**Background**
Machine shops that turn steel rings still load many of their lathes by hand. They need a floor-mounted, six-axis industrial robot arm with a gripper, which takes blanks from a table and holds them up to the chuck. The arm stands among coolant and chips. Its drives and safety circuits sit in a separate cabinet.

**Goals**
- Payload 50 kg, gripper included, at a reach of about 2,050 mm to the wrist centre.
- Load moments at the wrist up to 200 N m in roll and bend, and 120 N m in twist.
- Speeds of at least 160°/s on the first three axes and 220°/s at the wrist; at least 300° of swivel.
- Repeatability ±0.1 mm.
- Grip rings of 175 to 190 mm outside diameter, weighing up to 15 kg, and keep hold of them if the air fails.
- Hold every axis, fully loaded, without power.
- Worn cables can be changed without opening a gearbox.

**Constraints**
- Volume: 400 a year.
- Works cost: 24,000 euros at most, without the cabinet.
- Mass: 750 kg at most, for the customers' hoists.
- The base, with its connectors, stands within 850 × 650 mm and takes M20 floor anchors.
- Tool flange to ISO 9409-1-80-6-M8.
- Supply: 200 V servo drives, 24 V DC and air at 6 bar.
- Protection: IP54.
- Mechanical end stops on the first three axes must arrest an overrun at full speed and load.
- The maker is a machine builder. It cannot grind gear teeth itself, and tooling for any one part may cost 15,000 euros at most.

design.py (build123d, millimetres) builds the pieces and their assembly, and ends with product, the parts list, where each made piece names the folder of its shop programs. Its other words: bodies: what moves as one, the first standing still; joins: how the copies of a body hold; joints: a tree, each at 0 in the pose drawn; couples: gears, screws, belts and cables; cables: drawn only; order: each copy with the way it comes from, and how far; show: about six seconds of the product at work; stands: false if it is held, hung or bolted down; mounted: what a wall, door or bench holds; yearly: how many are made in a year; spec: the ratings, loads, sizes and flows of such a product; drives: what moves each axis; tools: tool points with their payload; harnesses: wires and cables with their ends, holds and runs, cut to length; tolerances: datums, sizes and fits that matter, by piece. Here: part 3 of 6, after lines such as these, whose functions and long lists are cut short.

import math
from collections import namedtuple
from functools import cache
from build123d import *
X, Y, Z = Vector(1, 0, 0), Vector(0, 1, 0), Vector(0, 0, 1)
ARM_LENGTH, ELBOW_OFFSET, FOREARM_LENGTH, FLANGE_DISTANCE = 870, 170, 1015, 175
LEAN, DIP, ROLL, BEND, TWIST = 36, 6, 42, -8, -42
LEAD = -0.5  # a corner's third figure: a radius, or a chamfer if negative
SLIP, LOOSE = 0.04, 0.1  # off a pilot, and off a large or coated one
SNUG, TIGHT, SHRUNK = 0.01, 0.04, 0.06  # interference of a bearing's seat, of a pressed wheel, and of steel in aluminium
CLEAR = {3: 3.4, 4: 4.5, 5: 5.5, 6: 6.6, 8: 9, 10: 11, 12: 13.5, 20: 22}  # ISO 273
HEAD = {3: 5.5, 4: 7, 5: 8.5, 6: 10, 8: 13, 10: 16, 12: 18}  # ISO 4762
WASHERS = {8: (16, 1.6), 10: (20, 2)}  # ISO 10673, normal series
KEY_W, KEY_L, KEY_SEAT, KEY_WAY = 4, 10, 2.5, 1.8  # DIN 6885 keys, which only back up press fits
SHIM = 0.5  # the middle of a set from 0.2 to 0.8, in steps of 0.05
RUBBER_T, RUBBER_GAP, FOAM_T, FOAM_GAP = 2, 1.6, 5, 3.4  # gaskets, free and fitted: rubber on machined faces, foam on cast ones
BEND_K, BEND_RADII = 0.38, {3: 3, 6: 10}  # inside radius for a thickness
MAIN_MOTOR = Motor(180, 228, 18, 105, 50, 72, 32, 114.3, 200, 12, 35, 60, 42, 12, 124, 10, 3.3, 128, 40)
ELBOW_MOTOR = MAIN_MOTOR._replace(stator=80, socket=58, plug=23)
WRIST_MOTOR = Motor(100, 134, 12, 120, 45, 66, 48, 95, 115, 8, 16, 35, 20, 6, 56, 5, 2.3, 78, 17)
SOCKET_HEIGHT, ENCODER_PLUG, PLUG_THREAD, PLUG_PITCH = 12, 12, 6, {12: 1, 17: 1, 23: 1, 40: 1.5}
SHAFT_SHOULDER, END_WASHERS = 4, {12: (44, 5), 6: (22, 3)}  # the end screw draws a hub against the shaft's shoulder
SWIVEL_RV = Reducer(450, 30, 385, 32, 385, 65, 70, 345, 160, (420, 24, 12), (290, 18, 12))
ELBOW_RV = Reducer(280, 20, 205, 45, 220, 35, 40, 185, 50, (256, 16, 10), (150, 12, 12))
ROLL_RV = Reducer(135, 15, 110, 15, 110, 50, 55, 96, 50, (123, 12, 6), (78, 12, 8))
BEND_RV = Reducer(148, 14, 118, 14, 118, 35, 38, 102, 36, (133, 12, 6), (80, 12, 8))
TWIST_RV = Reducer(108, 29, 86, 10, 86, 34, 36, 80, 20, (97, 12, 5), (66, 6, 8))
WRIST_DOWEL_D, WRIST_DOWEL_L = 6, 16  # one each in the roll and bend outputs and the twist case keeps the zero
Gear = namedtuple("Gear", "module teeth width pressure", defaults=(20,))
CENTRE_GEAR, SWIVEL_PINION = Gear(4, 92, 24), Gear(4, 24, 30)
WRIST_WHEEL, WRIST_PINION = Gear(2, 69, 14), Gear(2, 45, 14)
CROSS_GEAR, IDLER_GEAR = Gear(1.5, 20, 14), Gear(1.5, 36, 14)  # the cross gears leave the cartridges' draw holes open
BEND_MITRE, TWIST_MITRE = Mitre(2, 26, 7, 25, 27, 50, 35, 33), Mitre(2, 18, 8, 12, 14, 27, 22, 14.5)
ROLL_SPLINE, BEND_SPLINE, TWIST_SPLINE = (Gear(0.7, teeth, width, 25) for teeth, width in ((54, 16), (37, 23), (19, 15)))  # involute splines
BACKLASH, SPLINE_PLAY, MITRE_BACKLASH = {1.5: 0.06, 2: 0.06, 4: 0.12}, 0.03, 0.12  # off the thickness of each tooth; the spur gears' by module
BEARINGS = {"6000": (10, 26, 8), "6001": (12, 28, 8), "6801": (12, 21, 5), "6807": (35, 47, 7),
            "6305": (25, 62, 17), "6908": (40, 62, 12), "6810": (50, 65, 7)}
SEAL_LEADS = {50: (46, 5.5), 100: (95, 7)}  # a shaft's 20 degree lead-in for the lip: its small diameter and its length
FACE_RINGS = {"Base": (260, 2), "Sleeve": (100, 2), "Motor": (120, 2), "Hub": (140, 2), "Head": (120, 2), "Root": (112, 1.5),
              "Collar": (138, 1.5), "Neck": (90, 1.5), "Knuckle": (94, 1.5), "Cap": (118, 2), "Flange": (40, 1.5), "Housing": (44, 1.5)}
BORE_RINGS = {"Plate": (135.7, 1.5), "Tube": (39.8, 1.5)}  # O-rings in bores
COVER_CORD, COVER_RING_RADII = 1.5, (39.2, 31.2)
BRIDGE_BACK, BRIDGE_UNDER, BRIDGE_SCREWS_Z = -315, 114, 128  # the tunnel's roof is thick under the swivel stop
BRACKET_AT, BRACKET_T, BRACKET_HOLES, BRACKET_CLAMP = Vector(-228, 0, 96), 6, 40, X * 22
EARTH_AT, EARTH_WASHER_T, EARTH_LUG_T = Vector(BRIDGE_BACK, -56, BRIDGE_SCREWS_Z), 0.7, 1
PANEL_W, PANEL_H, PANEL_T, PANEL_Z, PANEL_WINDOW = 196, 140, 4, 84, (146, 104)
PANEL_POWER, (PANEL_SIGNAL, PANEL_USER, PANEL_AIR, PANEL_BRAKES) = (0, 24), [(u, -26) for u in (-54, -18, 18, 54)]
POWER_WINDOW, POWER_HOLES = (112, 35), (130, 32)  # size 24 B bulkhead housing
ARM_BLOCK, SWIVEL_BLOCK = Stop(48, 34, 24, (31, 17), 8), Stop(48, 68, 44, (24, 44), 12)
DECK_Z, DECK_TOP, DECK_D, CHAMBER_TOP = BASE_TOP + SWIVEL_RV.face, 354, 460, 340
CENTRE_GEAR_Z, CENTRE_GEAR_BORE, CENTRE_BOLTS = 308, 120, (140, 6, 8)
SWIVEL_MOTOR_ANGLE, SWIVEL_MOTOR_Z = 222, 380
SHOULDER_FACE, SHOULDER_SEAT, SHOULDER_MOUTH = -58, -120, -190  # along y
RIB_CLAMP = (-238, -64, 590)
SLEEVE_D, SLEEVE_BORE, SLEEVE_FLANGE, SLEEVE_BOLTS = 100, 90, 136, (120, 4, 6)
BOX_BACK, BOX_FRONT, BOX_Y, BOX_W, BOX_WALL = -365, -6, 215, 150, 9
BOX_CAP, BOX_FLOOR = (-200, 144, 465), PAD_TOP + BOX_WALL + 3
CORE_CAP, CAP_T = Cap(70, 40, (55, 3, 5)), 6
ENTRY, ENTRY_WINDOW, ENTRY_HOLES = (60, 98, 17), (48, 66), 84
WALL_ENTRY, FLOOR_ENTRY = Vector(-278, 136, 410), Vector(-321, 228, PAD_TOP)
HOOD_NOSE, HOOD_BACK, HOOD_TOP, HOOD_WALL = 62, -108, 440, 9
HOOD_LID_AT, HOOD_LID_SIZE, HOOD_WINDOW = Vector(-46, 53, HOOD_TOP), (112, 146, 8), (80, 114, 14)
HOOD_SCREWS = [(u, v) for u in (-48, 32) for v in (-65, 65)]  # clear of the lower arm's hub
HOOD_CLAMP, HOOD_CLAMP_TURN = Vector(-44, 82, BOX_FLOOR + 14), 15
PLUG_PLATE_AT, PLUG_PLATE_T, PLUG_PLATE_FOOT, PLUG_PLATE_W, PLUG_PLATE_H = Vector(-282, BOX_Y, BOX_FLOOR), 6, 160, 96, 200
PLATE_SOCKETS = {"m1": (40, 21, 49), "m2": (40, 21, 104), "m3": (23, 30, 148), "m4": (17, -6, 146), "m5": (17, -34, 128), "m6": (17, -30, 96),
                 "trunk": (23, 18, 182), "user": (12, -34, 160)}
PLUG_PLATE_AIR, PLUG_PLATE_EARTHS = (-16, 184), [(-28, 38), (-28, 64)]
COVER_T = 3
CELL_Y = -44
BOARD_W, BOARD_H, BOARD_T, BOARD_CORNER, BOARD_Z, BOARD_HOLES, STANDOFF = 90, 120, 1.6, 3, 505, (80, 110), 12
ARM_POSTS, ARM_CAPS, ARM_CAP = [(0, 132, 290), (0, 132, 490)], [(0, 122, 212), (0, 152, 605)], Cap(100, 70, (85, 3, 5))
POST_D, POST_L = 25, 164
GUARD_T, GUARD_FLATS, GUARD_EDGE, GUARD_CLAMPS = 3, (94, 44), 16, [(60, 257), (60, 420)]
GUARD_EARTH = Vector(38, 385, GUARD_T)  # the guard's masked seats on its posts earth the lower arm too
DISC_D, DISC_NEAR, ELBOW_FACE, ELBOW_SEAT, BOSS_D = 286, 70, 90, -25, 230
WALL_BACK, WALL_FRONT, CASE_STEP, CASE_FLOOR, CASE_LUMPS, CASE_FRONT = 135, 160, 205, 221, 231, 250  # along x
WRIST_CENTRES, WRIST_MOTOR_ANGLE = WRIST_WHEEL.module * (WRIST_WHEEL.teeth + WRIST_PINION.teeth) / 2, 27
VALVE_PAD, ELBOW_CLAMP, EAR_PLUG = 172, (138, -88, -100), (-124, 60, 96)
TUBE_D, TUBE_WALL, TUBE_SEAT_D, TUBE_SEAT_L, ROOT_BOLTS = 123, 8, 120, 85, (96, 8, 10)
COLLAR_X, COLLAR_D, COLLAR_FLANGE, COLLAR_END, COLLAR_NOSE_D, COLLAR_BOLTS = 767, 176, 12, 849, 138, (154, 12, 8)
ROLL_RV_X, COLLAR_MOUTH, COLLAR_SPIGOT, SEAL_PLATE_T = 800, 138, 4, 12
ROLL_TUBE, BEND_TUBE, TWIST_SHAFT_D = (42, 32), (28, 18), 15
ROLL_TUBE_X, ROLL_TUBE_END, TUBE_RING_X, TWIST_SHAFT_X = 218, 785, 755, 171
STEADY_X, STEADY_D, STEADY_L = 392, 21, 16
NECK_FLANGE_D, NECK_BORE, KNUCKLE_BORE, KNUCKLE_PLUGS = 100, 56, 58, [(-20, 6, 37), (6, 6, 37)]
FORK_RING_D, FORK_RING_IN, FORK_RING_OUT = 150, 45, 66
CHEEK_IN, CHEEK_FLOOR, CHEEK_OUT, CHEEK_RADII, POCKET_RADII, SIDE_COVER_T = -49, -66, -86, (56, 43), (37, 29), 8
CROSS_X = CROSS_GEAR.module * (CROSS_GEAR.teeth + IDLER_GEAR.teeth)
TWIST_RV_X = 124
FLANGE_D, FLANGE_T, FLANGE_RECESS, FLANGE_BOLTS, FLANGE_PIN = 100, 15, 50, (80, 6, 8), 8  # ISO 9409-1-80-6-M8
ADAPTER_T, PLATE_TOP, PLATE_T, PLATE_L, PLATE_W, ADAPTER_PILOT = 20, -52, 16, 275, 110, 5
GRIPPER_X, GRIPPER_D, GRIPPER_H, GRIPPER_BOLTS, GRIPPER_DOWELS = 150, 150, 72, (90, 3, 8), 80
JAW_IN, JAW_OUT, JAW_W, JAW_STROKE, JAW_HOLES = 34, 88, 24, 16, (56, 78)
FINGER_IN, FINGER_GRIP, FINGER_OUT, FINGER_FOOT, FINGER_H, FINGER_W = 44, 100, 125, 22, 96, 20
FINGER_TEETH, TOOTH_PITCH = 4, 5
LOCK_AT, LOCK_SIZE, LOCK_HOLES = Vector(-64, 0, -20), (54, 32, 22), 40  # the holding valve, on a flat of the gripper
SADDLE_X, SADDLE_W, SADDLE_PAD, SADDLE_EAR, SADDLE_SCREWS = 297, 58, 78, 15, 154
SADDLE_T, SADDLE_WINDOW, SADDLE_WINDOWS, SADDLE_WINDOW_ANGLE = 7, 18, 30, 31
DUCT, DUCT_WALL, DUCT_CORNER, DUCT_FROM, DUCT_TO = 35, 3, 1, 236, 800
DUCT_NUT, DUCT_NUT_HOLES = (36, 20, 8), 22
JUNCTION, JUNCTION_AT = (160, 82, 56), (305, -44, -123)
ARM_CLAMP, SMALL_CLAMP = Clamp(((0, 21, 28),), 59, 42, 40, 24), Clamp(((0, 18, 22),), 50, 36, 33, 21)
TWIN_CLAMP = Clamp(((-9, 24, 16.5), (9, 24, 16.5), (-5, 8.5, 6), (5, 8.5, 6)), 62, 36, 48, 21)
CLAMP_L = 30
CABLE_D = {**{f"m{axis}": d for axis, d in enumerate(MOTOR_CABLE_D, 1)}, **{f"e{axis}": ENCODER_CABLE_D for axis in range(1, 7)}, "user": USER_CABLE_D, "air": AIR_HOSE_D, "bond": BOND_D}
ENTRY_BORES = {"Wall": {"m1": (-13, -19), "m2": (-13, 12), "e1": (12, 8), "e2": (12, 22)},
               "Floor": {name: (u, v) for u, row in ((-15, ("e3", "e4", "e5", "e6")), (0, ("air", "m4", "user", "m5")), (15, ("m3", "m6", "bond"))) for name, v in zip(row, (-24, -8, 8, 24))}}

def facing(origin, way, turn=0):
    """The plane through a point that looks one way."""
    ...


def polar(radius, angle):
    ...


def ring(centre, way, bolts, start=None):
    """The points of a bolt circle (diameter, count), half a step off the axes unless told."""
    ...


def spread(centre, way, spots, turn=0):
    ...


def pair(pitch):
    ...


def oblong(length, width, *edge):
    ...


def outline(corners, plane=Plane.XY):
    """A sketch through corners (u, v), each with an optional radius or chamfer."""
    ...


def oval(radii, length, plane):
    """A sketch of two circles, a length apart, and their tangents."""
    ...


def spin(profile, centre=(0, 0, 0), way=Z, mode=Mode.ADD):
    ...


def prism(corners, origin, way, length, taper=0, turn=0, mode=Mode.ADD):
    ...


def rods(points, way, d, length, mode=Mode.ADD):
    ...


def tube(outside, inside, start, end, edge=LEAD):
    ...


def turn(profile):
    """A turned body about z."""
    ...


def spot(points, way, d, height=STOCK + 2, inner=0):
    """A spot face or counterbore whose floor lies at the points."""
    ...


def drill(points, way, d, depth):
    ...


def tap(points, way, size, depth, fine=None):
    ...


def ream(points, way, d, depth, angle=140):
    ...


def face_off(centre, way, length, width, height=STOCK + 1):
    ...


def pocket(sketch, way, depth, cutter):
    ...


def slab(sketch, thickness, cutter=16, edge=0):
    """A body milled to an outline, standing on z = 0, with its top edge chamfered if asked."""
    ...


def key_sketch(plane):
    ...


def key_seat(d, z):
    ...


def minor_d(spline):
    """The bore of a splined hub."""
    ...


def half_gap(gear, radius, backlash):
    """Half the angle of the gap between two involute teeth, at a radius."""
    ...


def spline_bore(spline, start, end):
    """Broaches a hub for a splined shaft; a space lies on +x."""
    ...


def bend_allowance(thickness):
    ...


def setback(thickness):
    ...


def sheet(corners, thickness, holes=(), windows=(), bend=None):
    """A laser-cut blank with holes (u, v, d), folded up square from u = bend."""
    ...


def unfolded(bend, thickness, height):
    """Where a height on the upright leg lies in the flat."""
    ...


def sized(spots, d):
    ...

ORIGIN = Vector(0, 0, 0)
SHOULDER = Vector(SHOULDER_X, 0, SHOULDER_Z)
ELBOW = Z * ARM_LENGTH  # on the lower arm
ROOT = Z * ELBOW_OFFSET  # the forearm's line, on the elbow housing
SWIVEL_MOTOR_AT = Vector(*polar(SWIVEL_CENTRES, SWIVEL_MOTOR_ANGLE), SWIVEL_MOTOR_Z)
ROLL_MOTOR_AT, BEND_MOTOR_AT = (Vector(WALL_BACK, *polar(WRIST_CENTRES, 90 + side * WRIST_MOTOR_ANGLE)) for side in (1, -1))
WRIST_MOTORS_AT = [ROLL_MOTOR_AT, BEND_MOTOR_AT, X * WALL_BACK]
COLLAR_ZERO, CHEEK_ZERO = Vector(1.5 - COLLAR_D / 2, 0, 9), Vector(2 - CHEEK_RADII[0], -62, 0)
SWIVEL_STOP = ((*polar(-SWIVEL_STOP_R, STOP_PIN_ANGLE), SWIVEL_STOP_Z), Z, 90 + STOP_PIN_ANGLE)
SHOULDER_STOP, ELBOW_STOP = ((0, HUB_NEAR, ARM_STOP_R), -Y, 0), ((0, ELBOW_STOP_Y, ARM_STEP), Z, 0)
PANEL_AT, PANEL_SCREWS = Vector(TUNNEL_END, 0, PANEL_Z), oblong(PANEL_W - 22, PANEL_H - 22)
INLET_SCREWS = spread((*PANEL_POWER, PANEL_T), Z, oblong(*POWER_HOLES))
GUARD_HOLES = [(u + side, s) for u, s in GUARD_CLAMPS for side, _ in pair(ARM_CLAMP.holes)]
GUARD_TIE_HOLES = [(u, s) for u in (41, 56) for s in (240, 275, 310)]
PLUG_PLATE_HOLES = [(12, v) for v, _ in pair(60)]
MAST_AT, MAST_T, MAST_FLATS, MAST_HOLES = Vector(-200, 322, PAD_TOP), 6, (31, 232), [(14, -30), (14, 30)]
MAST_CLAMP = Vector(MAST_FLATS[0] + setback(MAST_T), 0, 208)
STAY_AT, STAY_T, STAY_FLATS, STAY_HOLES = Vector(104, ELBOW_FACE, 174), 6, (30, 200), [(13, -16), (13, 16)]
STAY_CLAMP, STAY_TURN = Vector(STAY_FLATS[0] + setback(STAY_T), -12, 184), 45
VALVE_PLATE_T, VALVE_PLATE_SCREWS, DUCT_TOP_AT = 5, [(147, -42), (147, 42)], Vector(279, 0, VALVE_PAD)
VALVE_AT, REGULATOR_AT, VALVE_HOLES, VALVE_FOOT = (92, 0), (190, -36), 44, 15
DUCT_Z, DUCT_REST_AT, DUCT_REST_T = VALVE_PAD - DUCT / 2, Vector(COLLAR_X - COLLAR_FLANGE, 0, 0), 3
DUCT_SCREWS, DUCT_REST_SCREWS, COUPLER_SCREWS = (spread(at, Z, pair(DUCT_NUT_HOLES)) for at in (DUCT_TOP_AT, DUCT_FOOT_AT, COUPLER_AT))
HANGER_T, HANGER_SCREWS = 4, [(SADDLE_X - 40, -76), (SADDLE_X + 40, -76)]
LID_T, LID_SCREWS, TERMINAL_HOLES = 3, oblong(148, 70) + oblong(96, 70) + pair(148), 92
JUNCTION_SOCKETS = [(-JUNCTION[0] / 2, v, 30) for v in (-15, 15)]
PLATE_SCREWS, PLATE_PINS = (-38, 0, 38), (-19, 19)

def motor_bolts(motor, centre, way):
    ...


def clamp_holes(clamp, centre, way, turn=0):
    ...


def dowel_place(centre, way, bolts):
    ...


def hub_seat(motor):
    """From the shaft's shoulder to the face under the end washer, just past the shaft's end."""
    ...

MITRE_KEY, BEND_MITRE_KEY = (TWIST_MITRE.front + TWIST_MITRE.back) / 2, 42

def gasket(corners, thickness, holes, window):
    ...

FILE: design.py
def make_lid_gasket():
    length, width, _ = JUNCTION
    return gasket(oblong(length, width, 4), RUBBER_T, sized(LID_SCREWS, CLEAR[5]), oblong(length - 24, width - 24, 11))


def make_panel_gasket():
    return gasket(oblong(PANEL_W, PANEL_H, 8), FOAM_T, sized(PANEL_SCREWS, CLEAR[6]), oblong(*PANEL_WINDOW, 12))


def make_hood_gasket():
    return gasket(oblong(*HOOD_LID_SIZE), FOAM_T, sized(HOOD_SCREWS, CLEAR[5]), oblong(*HOOD_WINDOW))


def make_deck_gasket():
    """Keeps coolant and chips out of the cable sleeve. It is stuck to the deck, as the hood slides in over it."""
    outside = 2 * HOOD_NOSE + 4
    with BuildPart() as part:
        sheet(oblong(outside, outside, HOOD_NOSE - 4), FOAM_T, [(0, 0, SLEEVE_D + 6)])
    return part.part


def make_hood_lid():
    with BuildPart() as lid:
        sheet(oblong(*HOOD_LID_SIZE), COVER_T, sized(HOOD_SCREWS, CLEAR[5]))
    return lid.part


def on_plug_plate(across, height, way):
    """A point on the upright's front or back."""
    return Vector(PLUG_PLATE_FOOT + setback(PLUG_PLATE_T) - PLUG_PLATE_T * (way.X < 0), across, height)


def make_plug_plate():
    top, half = unfolded(PLUG_PLATE_FOOT, PLUG_PLATE_T, PLUG_PLATE_H), PLUG_PLATE_W / 2
    holes = [(unfolded(PLUG_PLATE_FOOT, PLUG_PLATE_T, height), across, d + 0.5) for d, across, height in (*PLATE_SOCKETS.values(), (16, *PLUG_PLATE_AIR))]
    with BuildPart() as plate:
        sheet([(0, -half, 6), (top, -half, 20), (top, half, 20), (0, half, 6)], PLUG_PLATE_T, holes, bend=PLUG_PLATE_FOOT)
        tap(PLUG_PLATE_HOLES, -Z, 6, PLUG_PLATE_T + 3)
        tap([on_plug_plate(*place, X) for place in PLUG_PLATE_EARTHS], X, 6, PLUG_PLATE_T + 3)
    return plate.part


def make_harness_bracket():
    """It comes clamped to the swivel's harness, and its two screws face the panel's window."""
    bend, height = BRACKET_AT.X - BRIDGE_BACK - BEND_RADII[BRACKET_T], BRIDGE_SCREWS_Z - BRACKET_AT.Z
    top = unfolded(bend, BRACKET_T, height + 14)
    with BuildPart() as bracket:
        sheet([(0, -34, 6), (top, -34, 6), (top, 34, 6), (0, 34, 6)], BRACKET_T, [(unfolded(bend, BRACKET_T, height), v, CLEAR[8]) for v, _ in pair(BRACKET_HOLES)], bend=bend)
        tap(clamp_holes(ARM_CLAMP, BRACKET_CLAMP, -Z, 90), -Z, 6, BRACKET_T + 3)
    return bracket.part


def make_encoder_board():
    with BuildPart() as board:
        prism(oblong(BOARD_W, BOARD_H, BOARD_CORNER), ORIGIN, Z, BOARD_T)
        with Locations(*oblong(*BOARD_HOLES)):
            Hole(1.6)
        with Locations(*[(side * 23.2, CELL_Y - side * 6) for side in (-1, 1)]):  # the pegs of the AA cell's holder
            Hole(1.3)
    return board.part


def make_connector_panel():
    with BuildPart() as panel:
        sheet(oblong(PANEL_W, PANEL_H, 8), PANEL_T, sized(PANEL_SCREWS, CLEAR[6]) + sized([PANEL_SIGNAL, PANEL_BRAKES], 20.5) + sized([PANEL_USER, PANEL_AIR], 16.5),
              [[(u, PANEL_POWER[1] + v, r) for u, v, r in oblong(*POWER_WINDOW, 2)]])
        tap(INLET_SCREWS, Z, 4, PANEL_T + 2)
    return panel.part


def make_guard_post():
    with BuildPart() as post:
        turn([(0, 0), (POST_D, 0, LEAD), (POST_D, POST_L, LEAD), (0, POST_L)])
        tap([ORIGIN], -Z, 10, 18)
        tap([Z * POST_L], Z, 10, 20)
        drill([(POST_D / 2, 0, 40)], X, 6.6, POST_D + 1)  # for a tommy bar
    return post.part


def make_cable_guard():
    bend = GUARD_FLATS[0]
    edge = bend + bend_allowance(GUARD_T) + GUARD_FLATS[1]
    tabs = [c for _, _, s in reversed(ARM_POSTS) for c in ((28, s + 18, 4), (0, s + 18, 8), (0, s - 18, 8), (28, s - 18, 4))]
    with BuildPart() as guard:
        sheet([(36, 150), (36, 120), (56, 36, 6), (80, 36, 6), (bend - 6, 150, 3), (edge, 150, 12), (edge, 528, 12), (28, 528, 6), *tabs, (28, 150, 3)],
              GUARD_T, [(GUARD_EDGE, s, CLEAR[10]) for _, _, s in ARM_POSTS] + sized(GUARD_HOLES + GUARD_TIE_HOLES, CLEAR[6]), bend=bend)
        tap([GUARD_EARTH], Z, 6, GUARD_T + 3)
    return guard.part


def make_cable_mast():
    bend = MAST_FLATS[0]
    top = bend + bend_allowance(MAST_T) + MAST_FLATS[1]
    with BuildPart() as mast:
        sheet([(0, -58, 6), (top, -58, -22), (top, 58, -12), (0, 58, 6)], MAST_T, sized(MAST_HOLES, CLEAR[8]), bend=bend)
        tap(clamp_holes(ARM_CLAMP, MAST_CLAMP, X, 90), X, 6, MAST_T + 3)
    return mast.part


def make_cable_stay():
    bend = STAY_FLATS[0]
    end = bend + bend_allowance(STAY_T) + STAY_FLATS[1]
    with BuildPart() as stay:
        sheet([(0, -28, 4), (70, -28), (end - 64, STAY_CLAMP.Y - 20), (end, STAY_CLAMP.Y - 20, 8), (end, STAY_CLAMP.Y + 20, 8), (70, 28), (0, 28, 4)],
              STAY_T, sized(STAY_HOLES, CLEAR[8]), bend=bend)
        tap(clamp_holes(ARM_CLAMP, STAY_CLAMP, X, 90), X, 6, STAY_T + 3)
    return stay.part


# ================================================================ Dress pack
def make_saddle():
    """Half of the band round the forearm; the halves stand 2 mm apart, so that their screws squeeze."""
    with BuildSketch() as side:
        Circle(TUBE_SEAT_D / 2 + SADDLE_T)
        Rectangle(40, 2 * SADDLE_PAD)
        Rectangle(SADDLE_SCREWS + 14, 2 * SADDLE_EAR)
        fillet(side.vertices().filter_by(lambda v: abs(math.hypot(v.X, v.Y) - TUBE_SEAT_D / 2 - SADDLE_T) < 0.01), 8.5)
        Circle(TUBE_SEAT_D / 2, mode=Mode.SUBTRACT)
        split(bisect_by=Plane.XZ.offset(-1), keep=Keep.BOTTOM)
    with BuildPart() as saddle:
        slab(side.sketch, SADDLE_W)
        plain, tapped = spread((0, SADDLE_EAR, SADDLE_W / 2), Y, pair(SADDLE_SCREWS))
        spot([plain, tapped], Y, 11, 8)
        drill([plain], Y, CLEAR[6], SADDLE_EAR)
        tap([tapped], Y, 6, SADDLE_EAR + 2)
        tap(clamp_holes(ARM_CLAMP, (0, SADDLE_PAD, SADDLE_W / 2), Y, 90), Y, 6, 13)
        for way in (X.rotate(Axis.Z, SADDLE_WINDOW_ANGLE), X.rotate(Axis.Z, 180 - SADDLE_WINDOW_ANGLE)):
            drill([way * (TUBE_SEAT_D / 2 + SADDLE_T) + Z * (SADDLE_W / 2 + u) for u, _ in pair(SADDLE_WINDOWS)], way, SADDLE_WINDOW, SADDLE_T + 2)
    return saddle.part


def make_hanger():
    with BuildPart() as hanger:
        sheet([(SADDLE_X - 52, -92, 4), (SADDLE_X + 52, -92, 4), (SADDLE_X + 52, -44, 10), (SADDLE_X + 34, 14, 6), (SADDLE_X - 34, 14, 6), (SADDLE_X - 52, -44, 10)],
              HANGER_T, sized(HANGER_SCREWS + [(SADDLE_X + u, v) for u, v in pair(ARM_CLAMP.holes)], CLEAR[6]))
    return hanger.part


def make_junction_box():
    length, width, depth = JUNCTION
    with BuildPart() as box:
        slab(outline(oblong(length, width, 4)), depth, 20)
        pocket(outline(oblong(length - 24, width - 24, 11), Plane.XY.offset(depth)), Z, depth - 6, 20)
        tap(spread(Z * depth, Z, LID_SCREWS), Z, 5, 11)
        tap([(x - JUNCTION_AT[0], width / 2, JUNCTION_AT[1] - y) for x, y in HANGER_SCREWS], Y, 6, 14)
        tap(JUNCTION_SOCKETS, -X, 16, 18)
    return box.part


def make_junction_lid():
    with BuildPart() as lid:
        sheet(oblong(*JUNCTION[:2], 4), LID_T, sized(LID_SCREWS + pair(TERMINAL_HOLES), CLEAR[5]))
    return lid.part


def make_valve_plate():
    with BuildPart() as plate:
        sheet([(56, -54, 6), (160, -54), (160, -60), (222, -60, 6), (240, -17, 10), (305, -17, 4), (305, 17, 4), (244, 17, 10), (160, 54, 10), (56, 54, 6)],
              VALVE_PLATE_T, sized(VALVE_PLATE_SCREWS, CLEAR[6]) + [(p.X, p.Y, CLEAR[5]) for p in DUCT_SCREWS],
              [[(215 + u, v, r) for u, v, r in oblong(38, 22, 6)]])
        for x, y in (VALVE_AT, REGULATOR_AT):
            tap(spread((x, y, VALVE_PLATE_T), Z, pair(VALVE_HOLES)), Z, 5, VALVE_PLATE_T + 2)
    return plate.part


def make_duct():
    with BuildPart() as duct:
        prism(oblong(DUCT, DUCT, DUCT_CORNER), (DUCT_FROM, 0, DUCT_Z), X, DUCT_TO - DUCT_FROM)
        prism(oblong(DUCT - 2 * DUCT_WALL, DUCT - 2 * DUCT_WALL), (DUCT_FROM, 0, DUCT_Z), X, DUCT_TO - DUCT_FROM, mode=Mode.SUBTRACT)
        drill(DUCT_SCREWS, Z, CLEAR[5], DUCT_WALL + 1)
        drill(DUCT_REST_SCREWS + COUPLER_SCREWS, -Z, CLEAR[5], DUCT_WALL + 1)
    return duct.part


def make_duct_nut():  # a tapped strip inside the duct
    length, width, thickness = DUCT_NUT
    with BuildPart() as nut:
        sheet(oblong(length, width, 3), thickness)
        tap(spread(Z * thickness, Z, pair(DUCT_NUT_HOLES)), Z, 5, thickness + 2)
    return nut.part


def make_duct_rest():
    bend = VALVE_PAD - DUCT - 2 * DUCT_REST_T
    end = unfolded(bend, DUCT_REST_T, 54)
    holes = [(*polar(COLLAR_BOLTS[0] / 2, angle), CLEAR[8]) for angle in (-15, 15)]
    holes += [(unfolded(bend, DUCT_REST_T, DUCT_REST_AT.X - p.X), 0, CLEAR[5]) for p in DUCT_REST_SCREWS]
    with BuildPart() as rest:
        sheet([(63, -32, 2), (end, -32, 6), (end, 32, 6), (63, 32, 2), (73, 0, 30)], DUCT_REST_T, holes, bend=bend)
    return rest.part


# ================================================================ Gripper
def make_adapter():
    top, half = ADAPTER_PILOT + ADAPTER_T, FLANGE_D / 2
    with BuildPart() as adapter:
        slab(outline([(-half, PLATE_TOP, 2), (half, PLATE_TOP, 2), (half, half, half), (-half, half, half)]), top)
        heads = ring(Z * (top - 9), Z, FLANGE_BOLTS, 0)
        spot(heads, Z, 14, 10)
        drill(heads, Z, CLEAR[8], top - 8)
        drill([Z * top], Z, CLEAR[12], top + 1)  # to the flange's grease outlet
        spot([Z * ADAPTER_PILOT], -Z, 150, ADAPTER_PILOT + 1, inner=FLANGE_RECESS - LOOSE)
        ream([(0, FLANGE_BOLTS[0] / 2, ADAPTER_PILOT)], -Z, FLANGE_PIN, 9)
        tap([(u, PLATE_TOP, top - ADAPTER_T / 2) for u in PLATE_SCREWS], -Y, 8, 20)
        ream([(u, PLATE_TOP, top - ADAPTER_T / 2) for u in PLATE_PINS], -Y, 8, 7)
    return adapter.part


def make_gripper_plate():
    with BuildPart() as plate:
        slab(outline(oblong(PLATE_L, PLATE_W, 6), facing(X * PLATE_L / 2, Z)), PLATE_T)
        drill([(ADAPTER_T / 2, y, PLATE_T) for y in PLATE_SCREWS], Z, CLEAR[8], PLATE_T + 1)
        ream([(ADAPTER_T / 2, y, PLATE_T) for y in PLATE_PINS], Z, 8, 11)
        heads = ring((GRIPPER_X, 0, 7), Z, GRIPPER_BOLTS, 0)
        spot(heads, Z, 14, 10)
        drill(heads, Z, CLEAR[8], 8)
        ream(spread((GRIPPER_X, 0, PLATE_T), Z, pair(GRIPPER_DOWELS), 90), Z, 8, PLATE_T + 1)
    return plate.part


def make_finger():
    """Its hardened teeth bite through the oil on a blank."""
    teeth = [(FINGER_GRIP + (k + 1) % 2 * TOOTH_PITCH * 0.3, (FINGER_TEETH - k / 2) * TOOTH_PITCH - FINGER_H) for k in range(2 * FINGER_TEETH + 1)]
    with BuildPart() as finger:
        sheet([(FINGER_IN, 1), (FINGER_IN, -FINGER_FOOT), (FINGER_GRIP - 4, -FINGER_FOOT, 6), (FINGER_GRIP - 4, 28 - FINGER_H), *teeth,
               (FINGER_OUT, -FINGER_H, -1), (FINGER_OUT, 1, -4)], FINGER_W)
        face_off(((FINGER_IN + FINGER_OUT) / 2, 0, FINGER_W / 2), Y, FINGER_OUT - FINGER_IN + 4, FINGER_W + 4)
        heads = [(x, 9 - FINGER_FOOT, FINGER_W / 2) for x in JAW_HOLES]
        spot(heads, -Y, 14, 10)
        drill(heads, -Y, CLEAR[8], FINGER_FOOT - 8)
    return finger.part


# ================================================================ Bought: servo motors
def motor_section(motor, less=0):
    """Square, with the corners cut back past the screw heads."""
    corner = motor.side - math.sqrt(2) * (motor.circle - HEAD[motor.screw] - 4) / 2
    return oblong(motor.side - less, motor.side - less, less * 0.3 - corner)


def power_mouth(motor):
    return Vector(motor.side / 2 + SOCKET_HEIGHT, 0, -motor.socket)


def power_socket(motor):
    rods([power_mouth(motor)], -X, motor.plug, SOCKET_HEIGHT + 4)
    flange = max(34, motor.plug + 4)
    prism(oblong(flange, flange, 4), (motor.side / 2 - 4, 0, -motor.socket), X, 8)


def make_motor_stator(motor):
    with BuildPart() as stator:
        prism(oblong(motor.side, motor.side), ORIGIN, -Z, motor.plate)
        rods([ORIGIN], -Z, motor.corner, motor.plate, Mode.INTERSECT)
        rods(motor_bolts(motor, ORIGIN, Z), -Z, CLEAR[motor.screw], motor.plate, Mode.SUBTRACT)
        prism(motor_section(motor), ORIGIN, -Z, motor.plate + 20)
        prism(motor_section(motor, 4), ORIGIN, -Z, motor.stator)
        spin([(0, 0), (motor.pilot - SLIP, 0), (motor.pilot - SLIP, 3, LEAD), (0, 3)])
        if motor.socket < motor.stator:
            power_socket(motor)
        spin([(0, -motor.stator), (motor.rotor_d + 2, -motor.stator), (motor.rotor_d + 2, -motor.plate), (motor.shoulder_d + 0.1, -motor.plate),
              (motor.shoulder_d + 0.1, 3), (0, 3)], mode=Mode.SUBTRACT)
    return stator.part


def end_thread(motor):
    return 2 * motor.end_screw + 4


def make_motor_rotor(motor):
    d, back, front = motor.shaft_d, 0.05 - motor.stator, -motor.plate - 0.05
    with BuildPart() as rotor:
        spin([(0, back - motor.brake - 8), (d, back - motor.brake - 8), (d, back), (d + 10, back), (d + 10, back + 3), (motor.rotor_d, back + 3),
              (motor.rotor_d, front - 3), (d + 10, front - 3), (d + 10, front), (motor.shoulder_d, front), (motor.shoulder_d, SHAFT_SHOULDER),
              (d, SHAFT_SHOULDER), (d, motor.shaft, -1), (0, motor.shaft)])
        prism(oblong(motor.key_w, motor.shaft - 10), Z * (motor.shaft + SHAFT_SHOULDER) / 2, X, d / 2 + motor.key_way - 0.3)
        rods([Z * motor.shaft], -Z, motor.end_screw, end_thread(motor), Mode.SUBTRACT)
    return rotor.part


def make_motor_brake(motor):
    with BuildPart() as brake:
        prism(motor_section(motor), Z * -motor.stator, -Z, motor.brake)
        chamfer(brake.edges().group_by(Axis.Z)[0], 3)
        if motor.socket > motor.stator:
            power_socket(motor)
        rods([Z * -motor.stator], -Z, motor.shaft_d + 0.1, motor.brake, Mode.SUBTRACT)
        rods(ring(Z * -(motor.stator + motor.brake), Z, (motor.circle * 0.72, 4)), Z, motor.screw, 3, Mode.SUBTRACT)
    return brake.part


def encoder_socket(motor):
    return Vector(motor.cap_d / 2 + 9, 0, -motor.stator - motor.brake - 16)


def make_motor_encoder(motor):
    back = -motor.stator - motor.brake
    with BuildPart() as encoder:
        spin([(0, back - motor.cap), (motor.cap_d - 4, back - motor.cap, 7), (motor.cap_d, back), (0, back)])
        rods([encoder_socket(motor)], -X, ENCODER_PLUG, 14)
        rods([Z * back], -Z, motor.shaft_d + 1, 10, Mode.SUBTRACT)
    return encoder.part


def plug_outlet(d):
    return Vector(d + 16, 0, d / 2 + 12)


def make_angled_plug(d):
    """The origin is the socket's mouth; the cable leaves toward +x."""
    outlet = plug_outlet(d)
    with BuildPart() as plug:
        spin([(d, -PLUG_THREAD), (d + 5, -PLUG_THREAD, -1), (d + 5, 7, -1), (d + 2, 7), (d + 2, d + 14, 4), (0, d + 14), (0, 0), (d, 0)])
        spin([(0, 0), (d, 0), (d, outlet.X - 10), (d - 4, outlet.X), (0, outlet.X)], Z * outlet.Z, X)
    return plug.part


# ================================================================ Bought: cycloidal reducers
def seal_groove(reducer):
    """Diameter of the pilot that carries the reducer's O-ring, and the height of the ring's groove."""
    if reducer in (ROLL_RV, BEND_RV):
        return reducer.barrel_d, reducer.flange + 8
    return reducer.spigot_d, -5


def eased(d):
    return d - (LOOSE if d > 180 else SLIP)


def dowel_slot(face, way, bolts):
    """It runs outward, so that the pilot centres the reducer and the dowel only clocks it."""
    with BuildSketch(facing(dowel_place(face, way, bolts), way)) as slot:
        SlotOverall(WRIST_DOWEL_D + 1, WRIST_DOWEL_D)
    extrude(slot.sketch, WRIST_DOWEL_L / 2 + 1, dir=-way, mode=Mode.SUBTRACT)


def make_reducer_case(reducer):
    r, inside, (pilot, z) = reducer, reducer.carrier_d + 0.1, seal_groove(reducer)
    with BuildPart() as case:
        spin([(inside, -r.spigot), (eased(r.spigot_d), -r.spigot, LEAD), (eased(r.spigot_d), 0), (r.flange_d, 0, LEAD), (r.flange_d, r.flange, LEAD), (eased(r.barrel_d), r.flange),
              (eased(r.barrel_d), r.barrel, LEAD), (inside, r.barrel), (inside, r.barrel - 4), (inside + 2, r.barrel - 4), (inside + 2, 2 - r.spigot), (inside, 2 - r.spigot)])
        spin(tube(pilot + 2, pilot - 3.2, z - 1.4, z + 1.4, 0), mode=Mode.SUBTRACT)
        size = r.case_bolts[2]
        rods(ring(ORIGIN, Z, r.case_bolts), Z, size if r == ELBOW_RV else CLEAR[size], r.flange, Mode.SUBTRACT)
        if r == TWIST_RV:
            dowel_slot(ORIGIN, -Z, r.case_bolts)
    return case.part


def make_reducer_carrier(reducer):
    r, inside, size = reducer, reducer.input_d + 0.1, reducer.out_bolts[2]
    with BuildPart() as carrier:
        spin([(inside, -r.spigot), (r.carrier_d, -r.spigot), (r.carrier_d, 2.05 - r.spigot), (r.carrier_d + 2, 2.05 - r.spigot), (r.carrier_d + 2, r.barrel - 4.05),
              (eased(r.carrier_d), r.barrel - 4.05), (eased(r.carrier_d), r.face, LEAD), (inside, r.face), (inside, 10), (inside + 4, 10), (inside + 4, 0), (inside, 0)])
        if r in (ROLL_RV, BEND_RV):  # bolted through from behind
            rods(ring(Z * r.face, Z, r.out_bolts), -Z, CLEAR[size], r.face + r.spigot, Mode.SUBTRACT)
            rods(ring(Z * -r.spigot, Z, r.out_bolts), Z, HEAD[size] + 1, size, Mode.SUBTRACT)
            dowel_slot(Z * r.face, Z, r.out_bolts)
        else:
            rods(ring(Z * r.face, Z, r.out_bolts), -Z, size, 2 * size, Mode.SUBTRACT)
        if r == BEND_RV:
            spin([(inside, r.face), (KNUCKLE_BORE - SLIP, r.face), (KNUCKLE_BORE - SLIP, r.face + 4, LEAD), (inside, r.face + 4)])
        if r in (ROLL_RV, TWIST_RV):
            rods([Z * r.face], -Z, BEARINGS["6305"][1] if r == ROLL_RV else 30, 4, Mode.SUBTRACT)
    return carrier.part


def input_journal(reducer, start, end):
    d = reducer.input_d
    return [(d, start, LEAD), (d, 0.05), (d + 4, 0.05), (d + 4, 9.95), (d, 9.95), (d, end)]


def key_slot(d, start, end, width=KEY_W, depth=KEY_WAY):
    prism(oblong(width, end - start), Z * (start + end) / 2, X, d / 2 + depth, mode=Mode.SUBTRACT)


def make_swivel_input():
    top = DECK_Z - CENTRE_GEAR_Z
    with BuildPart() as shaft:
        spin([(SLEEVE_D + 8, top - 8), (CENTRE_GEAR_BORE - SLIP, top - 8, LEAD), (CENTRE_GEAR_BORE - SLIP, top), *input_journal(SWIVEL_RV, top, 20), (SLEEVE_D + 8, 20)])
        rods(ring(Z * top, Z, CENTRE_BOLTS), Z, 8, 18, Mode.SUBTRACT)
    return shaft.part


def make_input_gear(reducer, motor_seat):
    """The long input gear is screwed against a main motor's shoulder, and goes in with the motor."""
    start, end, hole = motor_seat + SHAFT_SHOULDER, reducer.face - 10, MAIN_MOTOR.shaft_d - SNUG
    floor, web, (tip, lead) = start + hub_seat(MAIN_MOTOR), END_WASHERS[12][1], SEAL_LEADS[reducer.input_d]
    with BuildPart() as shaft:
        spin([(hole, start, LEAD), (reducer.input_d, start, LEAD), (reducer.input_d, end - lead), (tip, end), (20, end), (20, floor + web),
              (CLEAR[12], floor + web), (CLEAR[12], floor), (hole, floor)])
        key_slot(MAIN_MOTOR.shaft_d, start, floor, MAIN_MOTOR.key_w, MAIN_MOTOR.key_way)
    return shaft.part


def make_roll_input():
    mouth, floor, (tip, lead) = TUBE_RING_X - 5 - ROLL_RV_X, ROLL_TUBE_END + 1 - ROLL_RV_X, SEAL_LEADS[ROLL_RV.input_d]
    teeth, land, minor = floor - ROLL_SPLINE.width - 1, ROLL_TUBE[0] + LOOSE, minor_d(ROLL_SPLINE)
    with BuildPart() as shaft:
        spin([(land, mouth + 2), (land + 1.5, mouth), (tip, mouth), (ROLL_RV.input_d, mouth + lead), *input_journal(ROLL_RV, mouth, 45)[1:],
              (ROLL_TUBE[1], 45), (ROLL_TUBE[1], floor), (minor, floor), (minor, teeth, -1.5), (land, teeth)])
        spline_bore(ROLL_SPLINE, teeth, floor)
    return shaft.part


def make_bend_input():
    apex = FORK_RING_OUT + BEND_RV.flange
    with BuildPart() as shaft:
        spin([(0, -10), *input_journal(BEND_RV, -10, apex - BEND_MITRE.back), (BEND_MITRE.bore, apex - BEND_MITRE.back),
              (BEND_MITRE.bore, apex - BEND_MITRE.front, LEAD), (0, apex - BEND_MITRE.front)])
        key_seat(BEND_MITRE.bore, apex - BEND_MITRE_KEY)
    return shaft.part


def make_twist_input():
    apex = CROSS_X - TWIST_RV_X
    with BuildPart() as shaft:
        spin([(0, apex + TWIST_MITRE.front - 1), (TWIST_MITRE.bore, apex + TWIST_MITRE.front - 1, LEAD), (TWIST_MITRE.bore, apex + TWIST_MITRE.back),
              *input_journal(TWIST_RV, apex + TWIST_MITRE.back, 25), (0, 25)])
        key_seat(TWIST_MITRE.bore, apex + MITRE_KEY)
    return shaft.part


# ================================================================ Bought: machine elements
def make_mitre_gear(mitre):  # the slightly curved teeth are drawn straight
    """The apex is the origin, the hub lies toward +z, and a tooth stands on +x."""
    module, cone = mitre.module, mitre.module * mitre.teeth / math.sqrt(2)
    toe, back = 1 - mitre.width / cone, mitre.back - SHIM

    def on_cone(share, height):
        return share * (cone + height) * math.sqrt(2), share * (cone - height) / math.sqrt(2)

    def gap(share):
        flank = [polar(cone + h * module, half_gap(Gear(module, 2 * cone / module, 0), cone + h * module, MITRE_BACKLASH)) for h in (-1.25, -0.4, 0.3, 1.2)]
        corners = [Vector((u / math.sqrt(2)), side * v, (2 * cone - u) / math.sqrt(2)) * share for side in (1, -1) for u, v in flank[::side]]
        return Wire.make_polygon(corners)

    inner, heel, hole = on_cone(toe, -2.2 * module), on_cone(1, -1.8 * module), mitre.bore - TIGHT / 2
    with BuildPart() as gear:
        spin([(hole, mitre.front), (inner[0], mitre.front), inner, on_cone(toe, module), on_cone(1, module), heel,
              (mitre.hub_d, heel[1] + (heel[0] - mitre.hub_d) / 3), (mitre.hub_d, back - 1), (mitre.nose_d, back - 1),
              (mitre.nose_d, back), (hole, back, LEAD)])
        with PolarLocations(0, mitre.teeth, 180 / mitre.teeth):
            add(Solid.make_loft([gap(toe - 0.04), gap(1.04)], ruled=True), mode=Mode.SUBTRACT)
        key_slot(mitre.bore, mitre.front - 1, mitre.back)
    return gear.part


def make_bearing_ring(number, outer):  # the balls as one ridge in the outer raceway
    inside, outside, width = BEARINGS[number]
    race = inside + 0.32 * (outside - inside) + 0.1 * outer
    track = [(race, 0), (race, width / 4), (race + 2, width / 2), (race, 3 * width / 4), (race, width)]
    with BuildPart() as part:
        spin([*track, (outside, width, -0.3), (outside, 0, -0.3)] if outer else [*track, (inside, width), (inside, 0)])
    return part.part

def make_lip_seal(inside, outside, width):
    with BuildPart() as seal:
        spin([(inside + 3, 0), (outside + 0.2, 0, LEAD), (outside + 0.2, width), (outside - 4, width), (outside - 4, 2), (inside + 6, 2), (inside + 4, width - 1), (inside, width - 1), (inside, width - 3)])
    return seal.part


def make_o_ring(reducer):
    with BuildPart() as o_ring:
        Torus((seal_groove(reducer)[0] - 3.2) / 2 + 1, 1)
    return o_ring.part


def make_face_ring(name):
    inside, cord = (FACE_RINGS | BORE_RINGS)[name]
    with BuildPart() as o_ring:
        Torus((inside + cord) / 2, cord / 2)
    return o_ring.part


def make_cover_ring():
    with BuildPart() as o_ring:
        with BuildSketch(facing(X * -COVER_RING_RADII[0], Y)):
            Circle(COVER_CORD / 2)
        sweep(path=oval(COVER_RING_RADII, CROSS_X, Plane.XY).wire())
    return o_ring.part


def make_steady_bush():  # cup, needles and seals as one
    """A sealed needle bush, greased for life. It keeps the twist shaft from whirling."""
    with BuildPart() as bush:
        spin(tube(STEADY_D + TIGHT / 2, TWIST_SHAFT_D + SLIP, 0, STEADY_L))
    return bush.part


def make_washer(inside, outside, thickness):
    with BuildPart() as washer:
        spin(tube(outside, inside, 0, thickness, 0))
    return washer.part


def make_snap_ring(inside, outside, thickness):
    with BuildPart() as snap_ring:
        spin(tube(outside, inside, 0, thickness, 0))
        prism(oblong(10, 6), X * outside / 2, Z, thickness, mode=Mode.SUBTRACT)
    return snap_ring.part


def make_nut(size, flats, height):
    with BuildPart() as nut:
        with BuildSketch():
            RegularPolygon(flats / 2, 6, major_radius=False)
            Circle(size / 2, mode=Mode.SUBTRACT)
        extrude(amount=height)
    return nut.part


def make_earth_washer():  # drawn flat
    return make_washer(6.4, 11, EARTH_WASHER_T)


def make_clamp_nut():
    with BuildPart() as nut:
        add(make_nut(6, 10, 5.2))
        spin([(6, 5.2), (9.4, 5.2), (8, 7), (6, 7)])
    return nut.part


def make_key():
    with BuildPart() as key:
        extrude(key_sketch(facing(X * -KEY_SEAT, X)), KEY_W, dir=X)
    return key.part


def make_dowel(d, length):
    with BuildPart() as dowel:
        spin([(0, 0), (d, 0, -d / 10), (d, length, -d / 10), (0, length)])
    return dowel.part


def make_diamond_pin(d, length):
    """Its shank is p6, to be pressed in. Its free half is relieved along x, and locates along y only."""
    with BuildPart() as pin:
        spin([(0, 0), (d + TIGHT / 2, 0, -d / 10), (d + TIGHT / 2, length / 2), (d, length / 2), (d, length, -d / 10), (0, length)])
        for turn_by in (0, 180):
            prism([(d / 8, -d / 2), (d, -d / 2), (d, d / 2), (d / 8, d / 2), (0.4 * d, 0)], Z * length / 2, Z, length / 2, turn=turn_by, mode=Mode.SUBTRACT)
    return pin.part


def screw_size(name):
    standard, size = name.split(" M")
    return standard, *map(int, size.split("x"))


def make_washer_screw(d, length):
    """A cap screw with a captive washer; the origin is under the washer."""
    with BuildPart() as screw:
        spin(tube(WASHERS[d][0], 0, 0, WASHERS[d][1], 0))
        add(Pos(0, 0, WASHERS[d][1]) * make_screw(f"ISO4762 M{d}x{length}"))
    return screw.part


@cache
def make_screw(name):
    """ISO 4762 cap screws, ISO 10644 ones with washers, ISO 7380 button heads, ISO 4026 set screws and DIN 906 plugs, by their catalogue names."""
    standard, d, length = screw_size(name)
    if standard == "ISO10644":
        return make_washer_screw(d, length)
    head, top = {"ISO4762": ([(HEAD[d], 0), (HEAD[d], d, -d / 10)], d), "ISO7380": ([(1.75 * d, 0), (1.75 * d, 0.15 * d), (1.1 * d, 0.55 * d)], 0.55 * d)}.get(standard, ([], 0))
    with BuildPart() as screw:
        spin([(0, -length), (d, -length, LEAD), (d, 0), *head, (0, top)])
        with BuildSketch(Plane.XY.offset(top)):
            RegularPolygon(d * (0.46 if standard == "ISO4762" else 0.32), 6)
        extrude(amount=-0.4 * d, mode=Mode.SUBTRACT)
    return screw.part


def make_blanking_plug():
    with BuildPart() as plug:
        ribs = [corner for z in (-8, -5.5, -3) for corner in ((23.2, z), (24.2, z + 1.5), (24.2, z + 2.5))]  # barbed, 0.2 over the hole
        spin([(0, -8), *ribs, (23.2, 0), (0, 0)])
    return plug.part


# ================================================================ Bought: wiring and air
def make_clamp(clamp):
    """It stands on z = 0, and the cable runs along y."""
    with BuildPart() as body:  # its two halves as one
        prism(oblong(clamp.width, CLAMP_L, 4), ORIGIN, Z, clamp.height)
        for x, z, d in clamp.bores:
            rods([(x, -CLAMP_L, z)], Y, d, 2 * CLAMP_L, Mode.SUBTRACT)
        rods(clamp_holes(clamp, ORIGIN, Z), Z, CLEAR[6], clamp.height, Mode.SUBTRACT)
        rods(clamp_holes(clamp, Z * clamp.height, Z), -Z, 11, clamp.height - clamp.grip, Mode.SUBTRACT)
    return body.part


def make_cable_entry(name):
    with BuildPart() as entry:  # the frame's halves, its gasket and its grommets as one
        prism(oblong(*ENTRY[:2], 4), ORIGIN, Z, ENTRY[2])
        rods(spread(ORIGIN, Z, pair(ENTRY_HOLES), 90), Z, CLEAR[5], ENTRY[2], Mode.SUBTRACT)
        for cable, place in ENTRY_BORES[name].items():
            rods([place], Z, CABLE_D[cable], ENTRY[2], Mode.SUBTRACT)
    return entry.part


def make_power_inlet():
    with BuildPart() as inlet:
        prism(oblong(140, 43, 4), ORIGIN, Z, 4)
        prism(oblong(120, 43, 5), ORIGIN, Z, 28)
        prism(oblong(POWER_WINDOW[0] - 2, POWER_WINDOW[1] - 2, 2), ORIGIN, -Z, 12)
        prism(oblong(*POWER_WINDOW, 3), Z * 28, -Z, 14, mode=Mode.SUBTRACT)
        rods(spread(ORIGIN, Z, oblong(*POWER_HOLES)), Z, CLEAR[4], 4, Mode.SUBTRACT)
    return inlet.part


def make_round_socket(thread, nose_d, height):
    """A socket or bulkhead fitting, for a tapped wall or a lock nut."""
    with BuildPart() as socket:
        with BuildSketch():
            RegularPolygon(thread / 2 + 3, 6, major_radius=False)
        extrude(amount=4)
        spin([(0, -12), (thread, -12, LEAD), (thread, 1), (nose_d, 1), (nose_d, height), (nose_d - 4, height), (nose_d - 4, 6), (0, 6)])
    return socket.part


def make_plate_socket(thread):
    """It comes wired, goes through its plate from behind, and takes a lock nut on its nose."""
    nose = PLUG_PLATE_T + 8
    with BuildPart() as socket:
        spin([(0, -thread), (thread, -thread, LEAD), (thread, -4), (thread + 6, -4), (thread + 6, 0), (thread, 0), (thread, nose, LEAD),
              (thread - 3, nose), (thread - 3, nose - 2), (0, nose - 2)])
    return socket.part


def make_terminal_strip():
    with BuildPart() as strip:
        prism(oblong(TERMINAL_HOLES + 12, 16), ORIGIN, -Z, 10)
        prism(oblong(40, 16), ORIGIN, -Z, 20)
        rods(spread(ORIGIN, Z, pair(TERMINAL_HOLES)), -Z, 5, 10, Mode.SUBTRACT)
    return strip.part


def make_valve():
    with BuildPart() as valve:
        prism(oblong(62, 70, 3), ORIGIN, Z, VALVE_FOOT)
        prism(oblong(30, 52, 3), ORIGIN, Z, 46)
        prism(oblong(24, 30, 4), (0, 40, 18), Z, 26)
        spin([(0, 0), (15, 0), (15, 42, -1), (0, 42)], (-23, -24, 0))  # pressure switch
        rods(spread(ORIGIN, Z, pair(VALVE_HOLES)), Z, CLEAR[5], VALVE_FOOT, Mode.SUBTRACT)
    return valve.part


def make_regulator():
    with BuildPart() as regulator:
        prism(oblong(56, 34, 4), ORIGIN, Z, VALVE_FOOT)
        prism(oblong(30, 34, 4), ORIGIN, Z, 30)
        spin([(0, 30), (28, 30), (26, 50, 4), (0, 50)])
        rods(spread(ORIGIN, Z, pair(VALVE_HOLES)), Z, CLEAR[5], VALVE_FOOT, Mode.SUBTRACT)
    return regulator.part


def make_hose_coupler():
    """A twin elbow block under the duct's mouth."""
    with BuildPart() as coupler:
        prism([(-18, -16), (60, -16, 3), (60, 30, 3), (42, 30, 3), (42, 0), (-18, 0)], Y * 15, -Y, 30)
        rods(spread(ORIGIN, Z, pair(DUCT_NUT_HOLES)), -Z, CLEAR[5], 16, Mode.SUBTRACT)
    return coupler.part


def make_holding_valve():
    """Two pilot-operated check valves, which shut the air into the gripper when a hose or the supply fails."""
    with BuildPart() as valve:
        prism(oblong(*LOCK_SIZE[:2], 2), ORIGIN, Z, LOCK_SIZE[2])
        rods(spread(Z * LOCK_SIZE[2], Z, pair(12), 90), Z, 10, 6)
        rods(spread(ORIGIN, Z, pair(LOCK_HOLES)), Z, CLEAR[5], LOCK_SIZE[2], Mode.SUBTRACT)
    return valve.part


def jaw_section(play):
    w, wing, top = JAW_W / 2 + play, JAW_W / 2 + 5 + play, 22 - GRIPPER_H + play
    half = [(w, -GRIPPER_H - 2), (w, top - 9 - 2 * play), (wing, top - 9 - 2 * play), (wing, top)]
    return half + [(-y, z) for y, z in reversed(half)]


def make_gripper_body():
    with BuildPart() as body:
        spin([(0, -GRIPPER_H), (GRIPPER_D + 16, -GRIPPER_H, -2), (GRIPPER_D + 16, -38, -2), (GRIPPER_D - 10, -38), (GRIPPER_D - 10, 0, -1), (0, 0)])
        for angle in (60, 180, 300):
            extrude(outline(jaw_section(0.05), Plane.YZ.rotated((0, 0, angle)).offset(JAW_IN - JAW_STROKE)), GRIPPER_D, mode=Mode.SUBTRACT)
        rods(ring(ORIGIN, Z, GRIPPER_BOLTS, 0), -Z, 8, 16, Mode.SUBTRACT)
        prism(oblong(80, 38), (LOCK_AT.X, 0, -19), -X, 10, mode=Mode.SUBTRACT)  # the flat with the air ports
        rods(spread(LOCK_AT, X, pair(LOCK_HOLES)), X, 5, 10, Mode.SUBTRACT)
        round_hole, long_hole = spread(ORIGIN, Z, pair(GRIPPER_DOWELS), 90)  # for the two dowels
        rods([round_hole], -Z, 8, 10, Mode.SUBTRACT)
        with BuildSketch(facing(long_hole, Z, 90)):
            SlotOverall(10, 8)
        extrude(amount=-10, mode=Mode.SUBTRACT)
        with PolarLocations(JAW_IN + 16 - JAW_STROKE / 2, 3, 60), Locations((0, 0, 24 - GRIPPER_H)):
            Box(10 + JAW_STROKE, 11, 9, mode=Mode.SUBTRACT)
    return body.part


def make_gripper_jaw():
    with BuildPart() as jaw:
        prism(jaw_section(0), X * JAW_IN, X, JAW_OUT - JAW_IN)
        prism(oblong(10, 10), (JAW_IN + 16, 0, 22 - GRIPPER_H), Z, 6)  # the wedge hook
        rods([(x, 0, -GRIPPER_H - 2) for x in JAW_HOLES], Z, 8, 14, Mode.SUBTRACT)
    return jaw.part


# ================================================================ Where every copy stands
WORLD = Location()
ARM = Pos(SHOULDER) * Rot(0, -LEAN, 0)
HOUSING = ARM * Pos(ELBOW) * Rot(0, LEAN + DIP, 0)
FORE = HOUSING * Pos(ROOT)
WRIST = FORE * Pos(FOREARM_LENGTH, 0, 0) * Rot(ROLL, 0, 0)
HAND = WRIST * Rot(0, BEND, 0)
TOOL = HAND * Pos(FLANGE_DISTANCE, 0, 0) * Rot(TWIST, 0, 0)


def at(frame, point, way=Z, turn=0):
    return frame * facing(point, way, turn).location


def each(frame, points, way, lift=0):
    return [at(frame, Vector(point) + way * lift, way) for point in points]


def on(body, *places):
    return [(body, place) for place in places]


def meshing(wheel, pinion, line, wheel_turn):
    """The turn that puts a pinion's gap on a wheel's tooth; line runs from wheel to pinion."""
    return line + 180 + (180 + (line - wheel_turn) * wheel.teeth) / pinion.teeth


HALF_TOOTH = 180 / TWIST_MITRE.teeth
SWIVEL_UNIT, SHOULDER_UNIT = at(WORLD, Z * DECK_Z, -Z), at(WORLD, SHOULDER + Y * SHOULDER_FACE, Y, 90)
SHOULDER_OUT, ELBOW_OUT = at(ARM, Y * SHOULDER_FACE, Y), at(ARM, ELBOW + Y * ELBOW_FACE, Y)
ELBOW_UNIT, ROLL_UNIT, ROLL_OUT = at(HOUSING, Y * ELBOW_FACE, Y, 180), at(FORE, X * ROLL_RV_X, X), at(FORE, X * ROLL_RV_X, X, ROLL)
BEND_UNIT, BEND_OUT = (at(frame, Y * (FORK_RING_OUT + BEND_RV.flange), -Y) for frame in (HAND, WRIST))
TWIST_UNIT, TWIST_OUT = at(HAND, X * TWIST_RV_X, X), at(HAND, X * TWIST_RV_X, X, TWIST)
MAIN_MOTORS = [at(WORLD, SWIVEL_MOTOR_AT, -Z), at(WORLD, SHOULDER + Y * SHOULDER_SEAT, Y, 90)]
ELBOW_DRIVE = at(HOUSING, Y * ELBOW_SEAT, Y, 180)
WRIST_MOTORS = [at(FORE, point, X, turn) for point, turn in zip(WRIST_MOTORS_AT, (180, 0, 180))]
# For each axis: its motor, the motor's place, and the turn of its two plugs
AXIS_MOTORS = list(zip([MAIN_MOTOR] * 2 + [ELBOW_MOTOR] + [WRIST_MOTOR] * 3, [*MAIN_MOTORS, ELBOW_DRIVE, *WRIST_MOTORS], (-90, 0, 0, 0, 90, 15)))
POWER_PLUGS, ENCODER_PLUGS = ([("turret" if motor == MAIN_MOTOR else "forearm", at(frame, mouth(motor), X, turn)) for motor, frame, turn in AXIS_MOTORS]
                              for mouth in (power_mouth, encoder_socket))
SWIVEL_ROTOR = at(WORLD, SWIVEL_MOTOR_AT, -Z, -meshing(CENTRE_GEAR, SWIVEL_PINION, SWIVEL_MOTOR_ANGLE, 0))
ROLL_ROTOR = at(FORE, ROLL_MOTOR_AT, X, meshing(WRIST_WHEEL, WRIST_PINION, 90 + WRIST_MOTOR_ANGLE, ROLL))
BEND_ROTOR = at(FORE, BEND_MOTOR_AT, X, meshing(WRIST_WHEEL, WRIST_PINION, 90 - WRIST_MOTOR_ANGLE, ROLL))
TUBES, INNER_SHAFT = at(FORE, ORIGIN, X, ROLL), at(FORE, ORIGIN, X, ROLL + HALF_TOOTH)
BEND_INPUT, TWIST_INPUT = at(WRIST, ORIGIN, Y, 180 / BEND_MITRE.teeth), at(HAND, X * CROSS_X, X, HALF_TOOTH - BEND)
CROSS_SHAFTS = [at(WRIST, ORIGIN, -Y), at(HAND, X * CROSS_X, -Y, BEND)]
IDLER = at(HAND, (CROSS_X / 2, CHEEK_FLOOR, 0), -Y, meshing(CROSS_GEAR, IDLER_GEAR, 0, BEND))
STOPS = {SWIVEL_BLOCK: on("base", at(WORLD, *SWIVEL_STOP)), ARM_BLOCK: on("lower arm", at(ARM, *SHOULDER_STOP), at(ARM, *ELBOW_STOP))}
CAPS = {CORE_CAP: on("turret", at(WORLD, BOX_CAP, -Y)), ARM_CAP: on("lower arm", *each(ARM, ARM_CAPS, Y))}
PANEL, COVER = at(WORLD, PANEL_AT - X * FOAM_GAP, -X), at(WORLD, (BOX_BACK - RUBBER_GAP - COVER_T, BOX_Y, 0), X)
BRACKET, HOOD_LID, PLUG_PLATE = at(WORLD, BRACKET_AT, Z, 180), Pos(HOOD_LID_AT + Z * FOAM_GAP), Pos(PLUG_PLATE_AT)
SOCKET_NAMES = {d: [name for name, (thread, _, _) in PLATE_SOCKETS.items() if thread == d] for d in PLUG_PITCH}
SOCKET_PLACES = {d: on("turret", *[at(PLUG_PLATE, on_plug_plate(*PLATE_SOCKETS[name][1:], X), -X) for name in names]) for d, names in SOCKET_NAMES.items()}
ENTRIES = {"Wall": at(WORLD, WALL_ENTRY, -Y), "Floor": at(WORLD, FLOOR_ENTRY, -Z)}
BOARD = COVER * Pos(0, BOARD_Z, COVER_T + STANDOFF)
GUARD, MAST, STAY = at(ARM, (GUARD_EDGE, ARM_POSTS[0][1] + POST_L, 0), Y, 180), at(WORLD, MAST_AT, Z, 90), at(HOUSING, STAY_AT, Y, STAY_TURN)
EARTHS = (on("base", at(WORLD, EARTH_AT, -X)) + on("turret", *[at(PLUG_PLATE, on_plug_plate(*place, way), way) for place, way in zip(PLUG_PLATE_EARTHS, (X, -X))])
          + on("lower arm", at(GUARD, GUARD_EARTH)))
SADDLES = [at(FORE, X * (SADDLE_X - SADDLE_W / 2), X, turn) for turn in (0, 180)]
ZERO_PLATES = on("forearm", at(at(FORE, X * COLLAR_X, X), COLLAR_ZERO, -X)) + on("hand", at(HAND, CHEEK_ZERO, -X, 90))
JUNCTION_BOX = at(FORE, JUNCTION_AT, -Y)
LID = JUNCTION_BOX * Pos(0, 0, JUNCTION[2] + RUBBER_GAP)
VALVE, REGULATOR = (FORE * Pos(x, y, VALVE_PAD + VALVE_PLATE_T) for x, y in (VALVE_AT, REGULATOR_AT))
GRIPPER = TOOL * Pos(GRIPPER_X, 0, PLATE_TOP - PLATE_T)
LOCK, SEAL_PLATE = at(GRIPPER, LOCK_AT, -X), at(FORE, X * (COLLAR_X + COLLAR_SPIGOT), X)
JAWS = [(f"jaw {k + 1}", GRIPPER * Rot(0, 0, 60 + 120 * k)) for k in range(3)]
CLAMPS = {
    ARM_CLAMP: on("turret", at(MAST, MAST_CLAMP, X, 90)) + on("lower arm", *[GUARD * Pos(u, s, GUARD_T) for u, s in GUARD_CLAMPS])
    + on("forearm", at(STAY, STAY_CLAMP, X, 90), FORE * Pos(SADDLE_X, 0, SADDLE_PAD))
    + on("turret", at(WORLD, HOOD_CLAMP, Z, HOOD_CLAMP_TURN)) + on("base", at(BRACKET, BRACKET_CLAMP, -Z, 90)),
    TWIN_CLAMP: on("turret", at(WORLD, RIB_CLAMP, -Y, 90)),
    SMALL_CLAMP: on("forearm", at(FORE, ELBOW_CLAMP, -Y, 90)),
}
CLAMP_SCREWS = {"Clamp screw": [(ARM_CLAMP, k) for k in (2, 3, 5, 6, 7)], "Short clamp screw": [(ARM_CLAMP, 1), (ARM_CLAMP, 4), (TWIN_CLAMP, 1), (SMALL_CLAMP, 1)]}
MAIN_ROTORS = [("swivel rotor", SWIVEL_ROTOR), ("shoulder rotor", MAIN_MOTORS[1]), ("elbow rotor", ELBOW_DRIVE)]
WRIST_ROTORS = [("roll rotor", ROLL_ROTOR), ("bend rotor", BEND_ROTOR), ("twist shaft", INNER_SHAFT * Pos(0, 0, WALL_BACK))]
MOTOR_HUBS = dict(zip(("Swivel pinion", "Roll pinion", "Bend pinion", "Coupling"), MAIN_ROTORS[:1] + WRIST_ROTORS))
MITRES = {
    BEND_MITRE: [("bend shaft", at(WRIST, ORIGIN, -X)), ("bend input", BEND_INPUT)],
    TWIST_MITRE: [("twist shaft", at(WRIST, ORIGIN, -X, -HALF_TOOTH)), *zip(("first cross shaft", "second cross shaft"), CROSS_SHAFTS), ("twist input", TWIST_INPUT)],
}
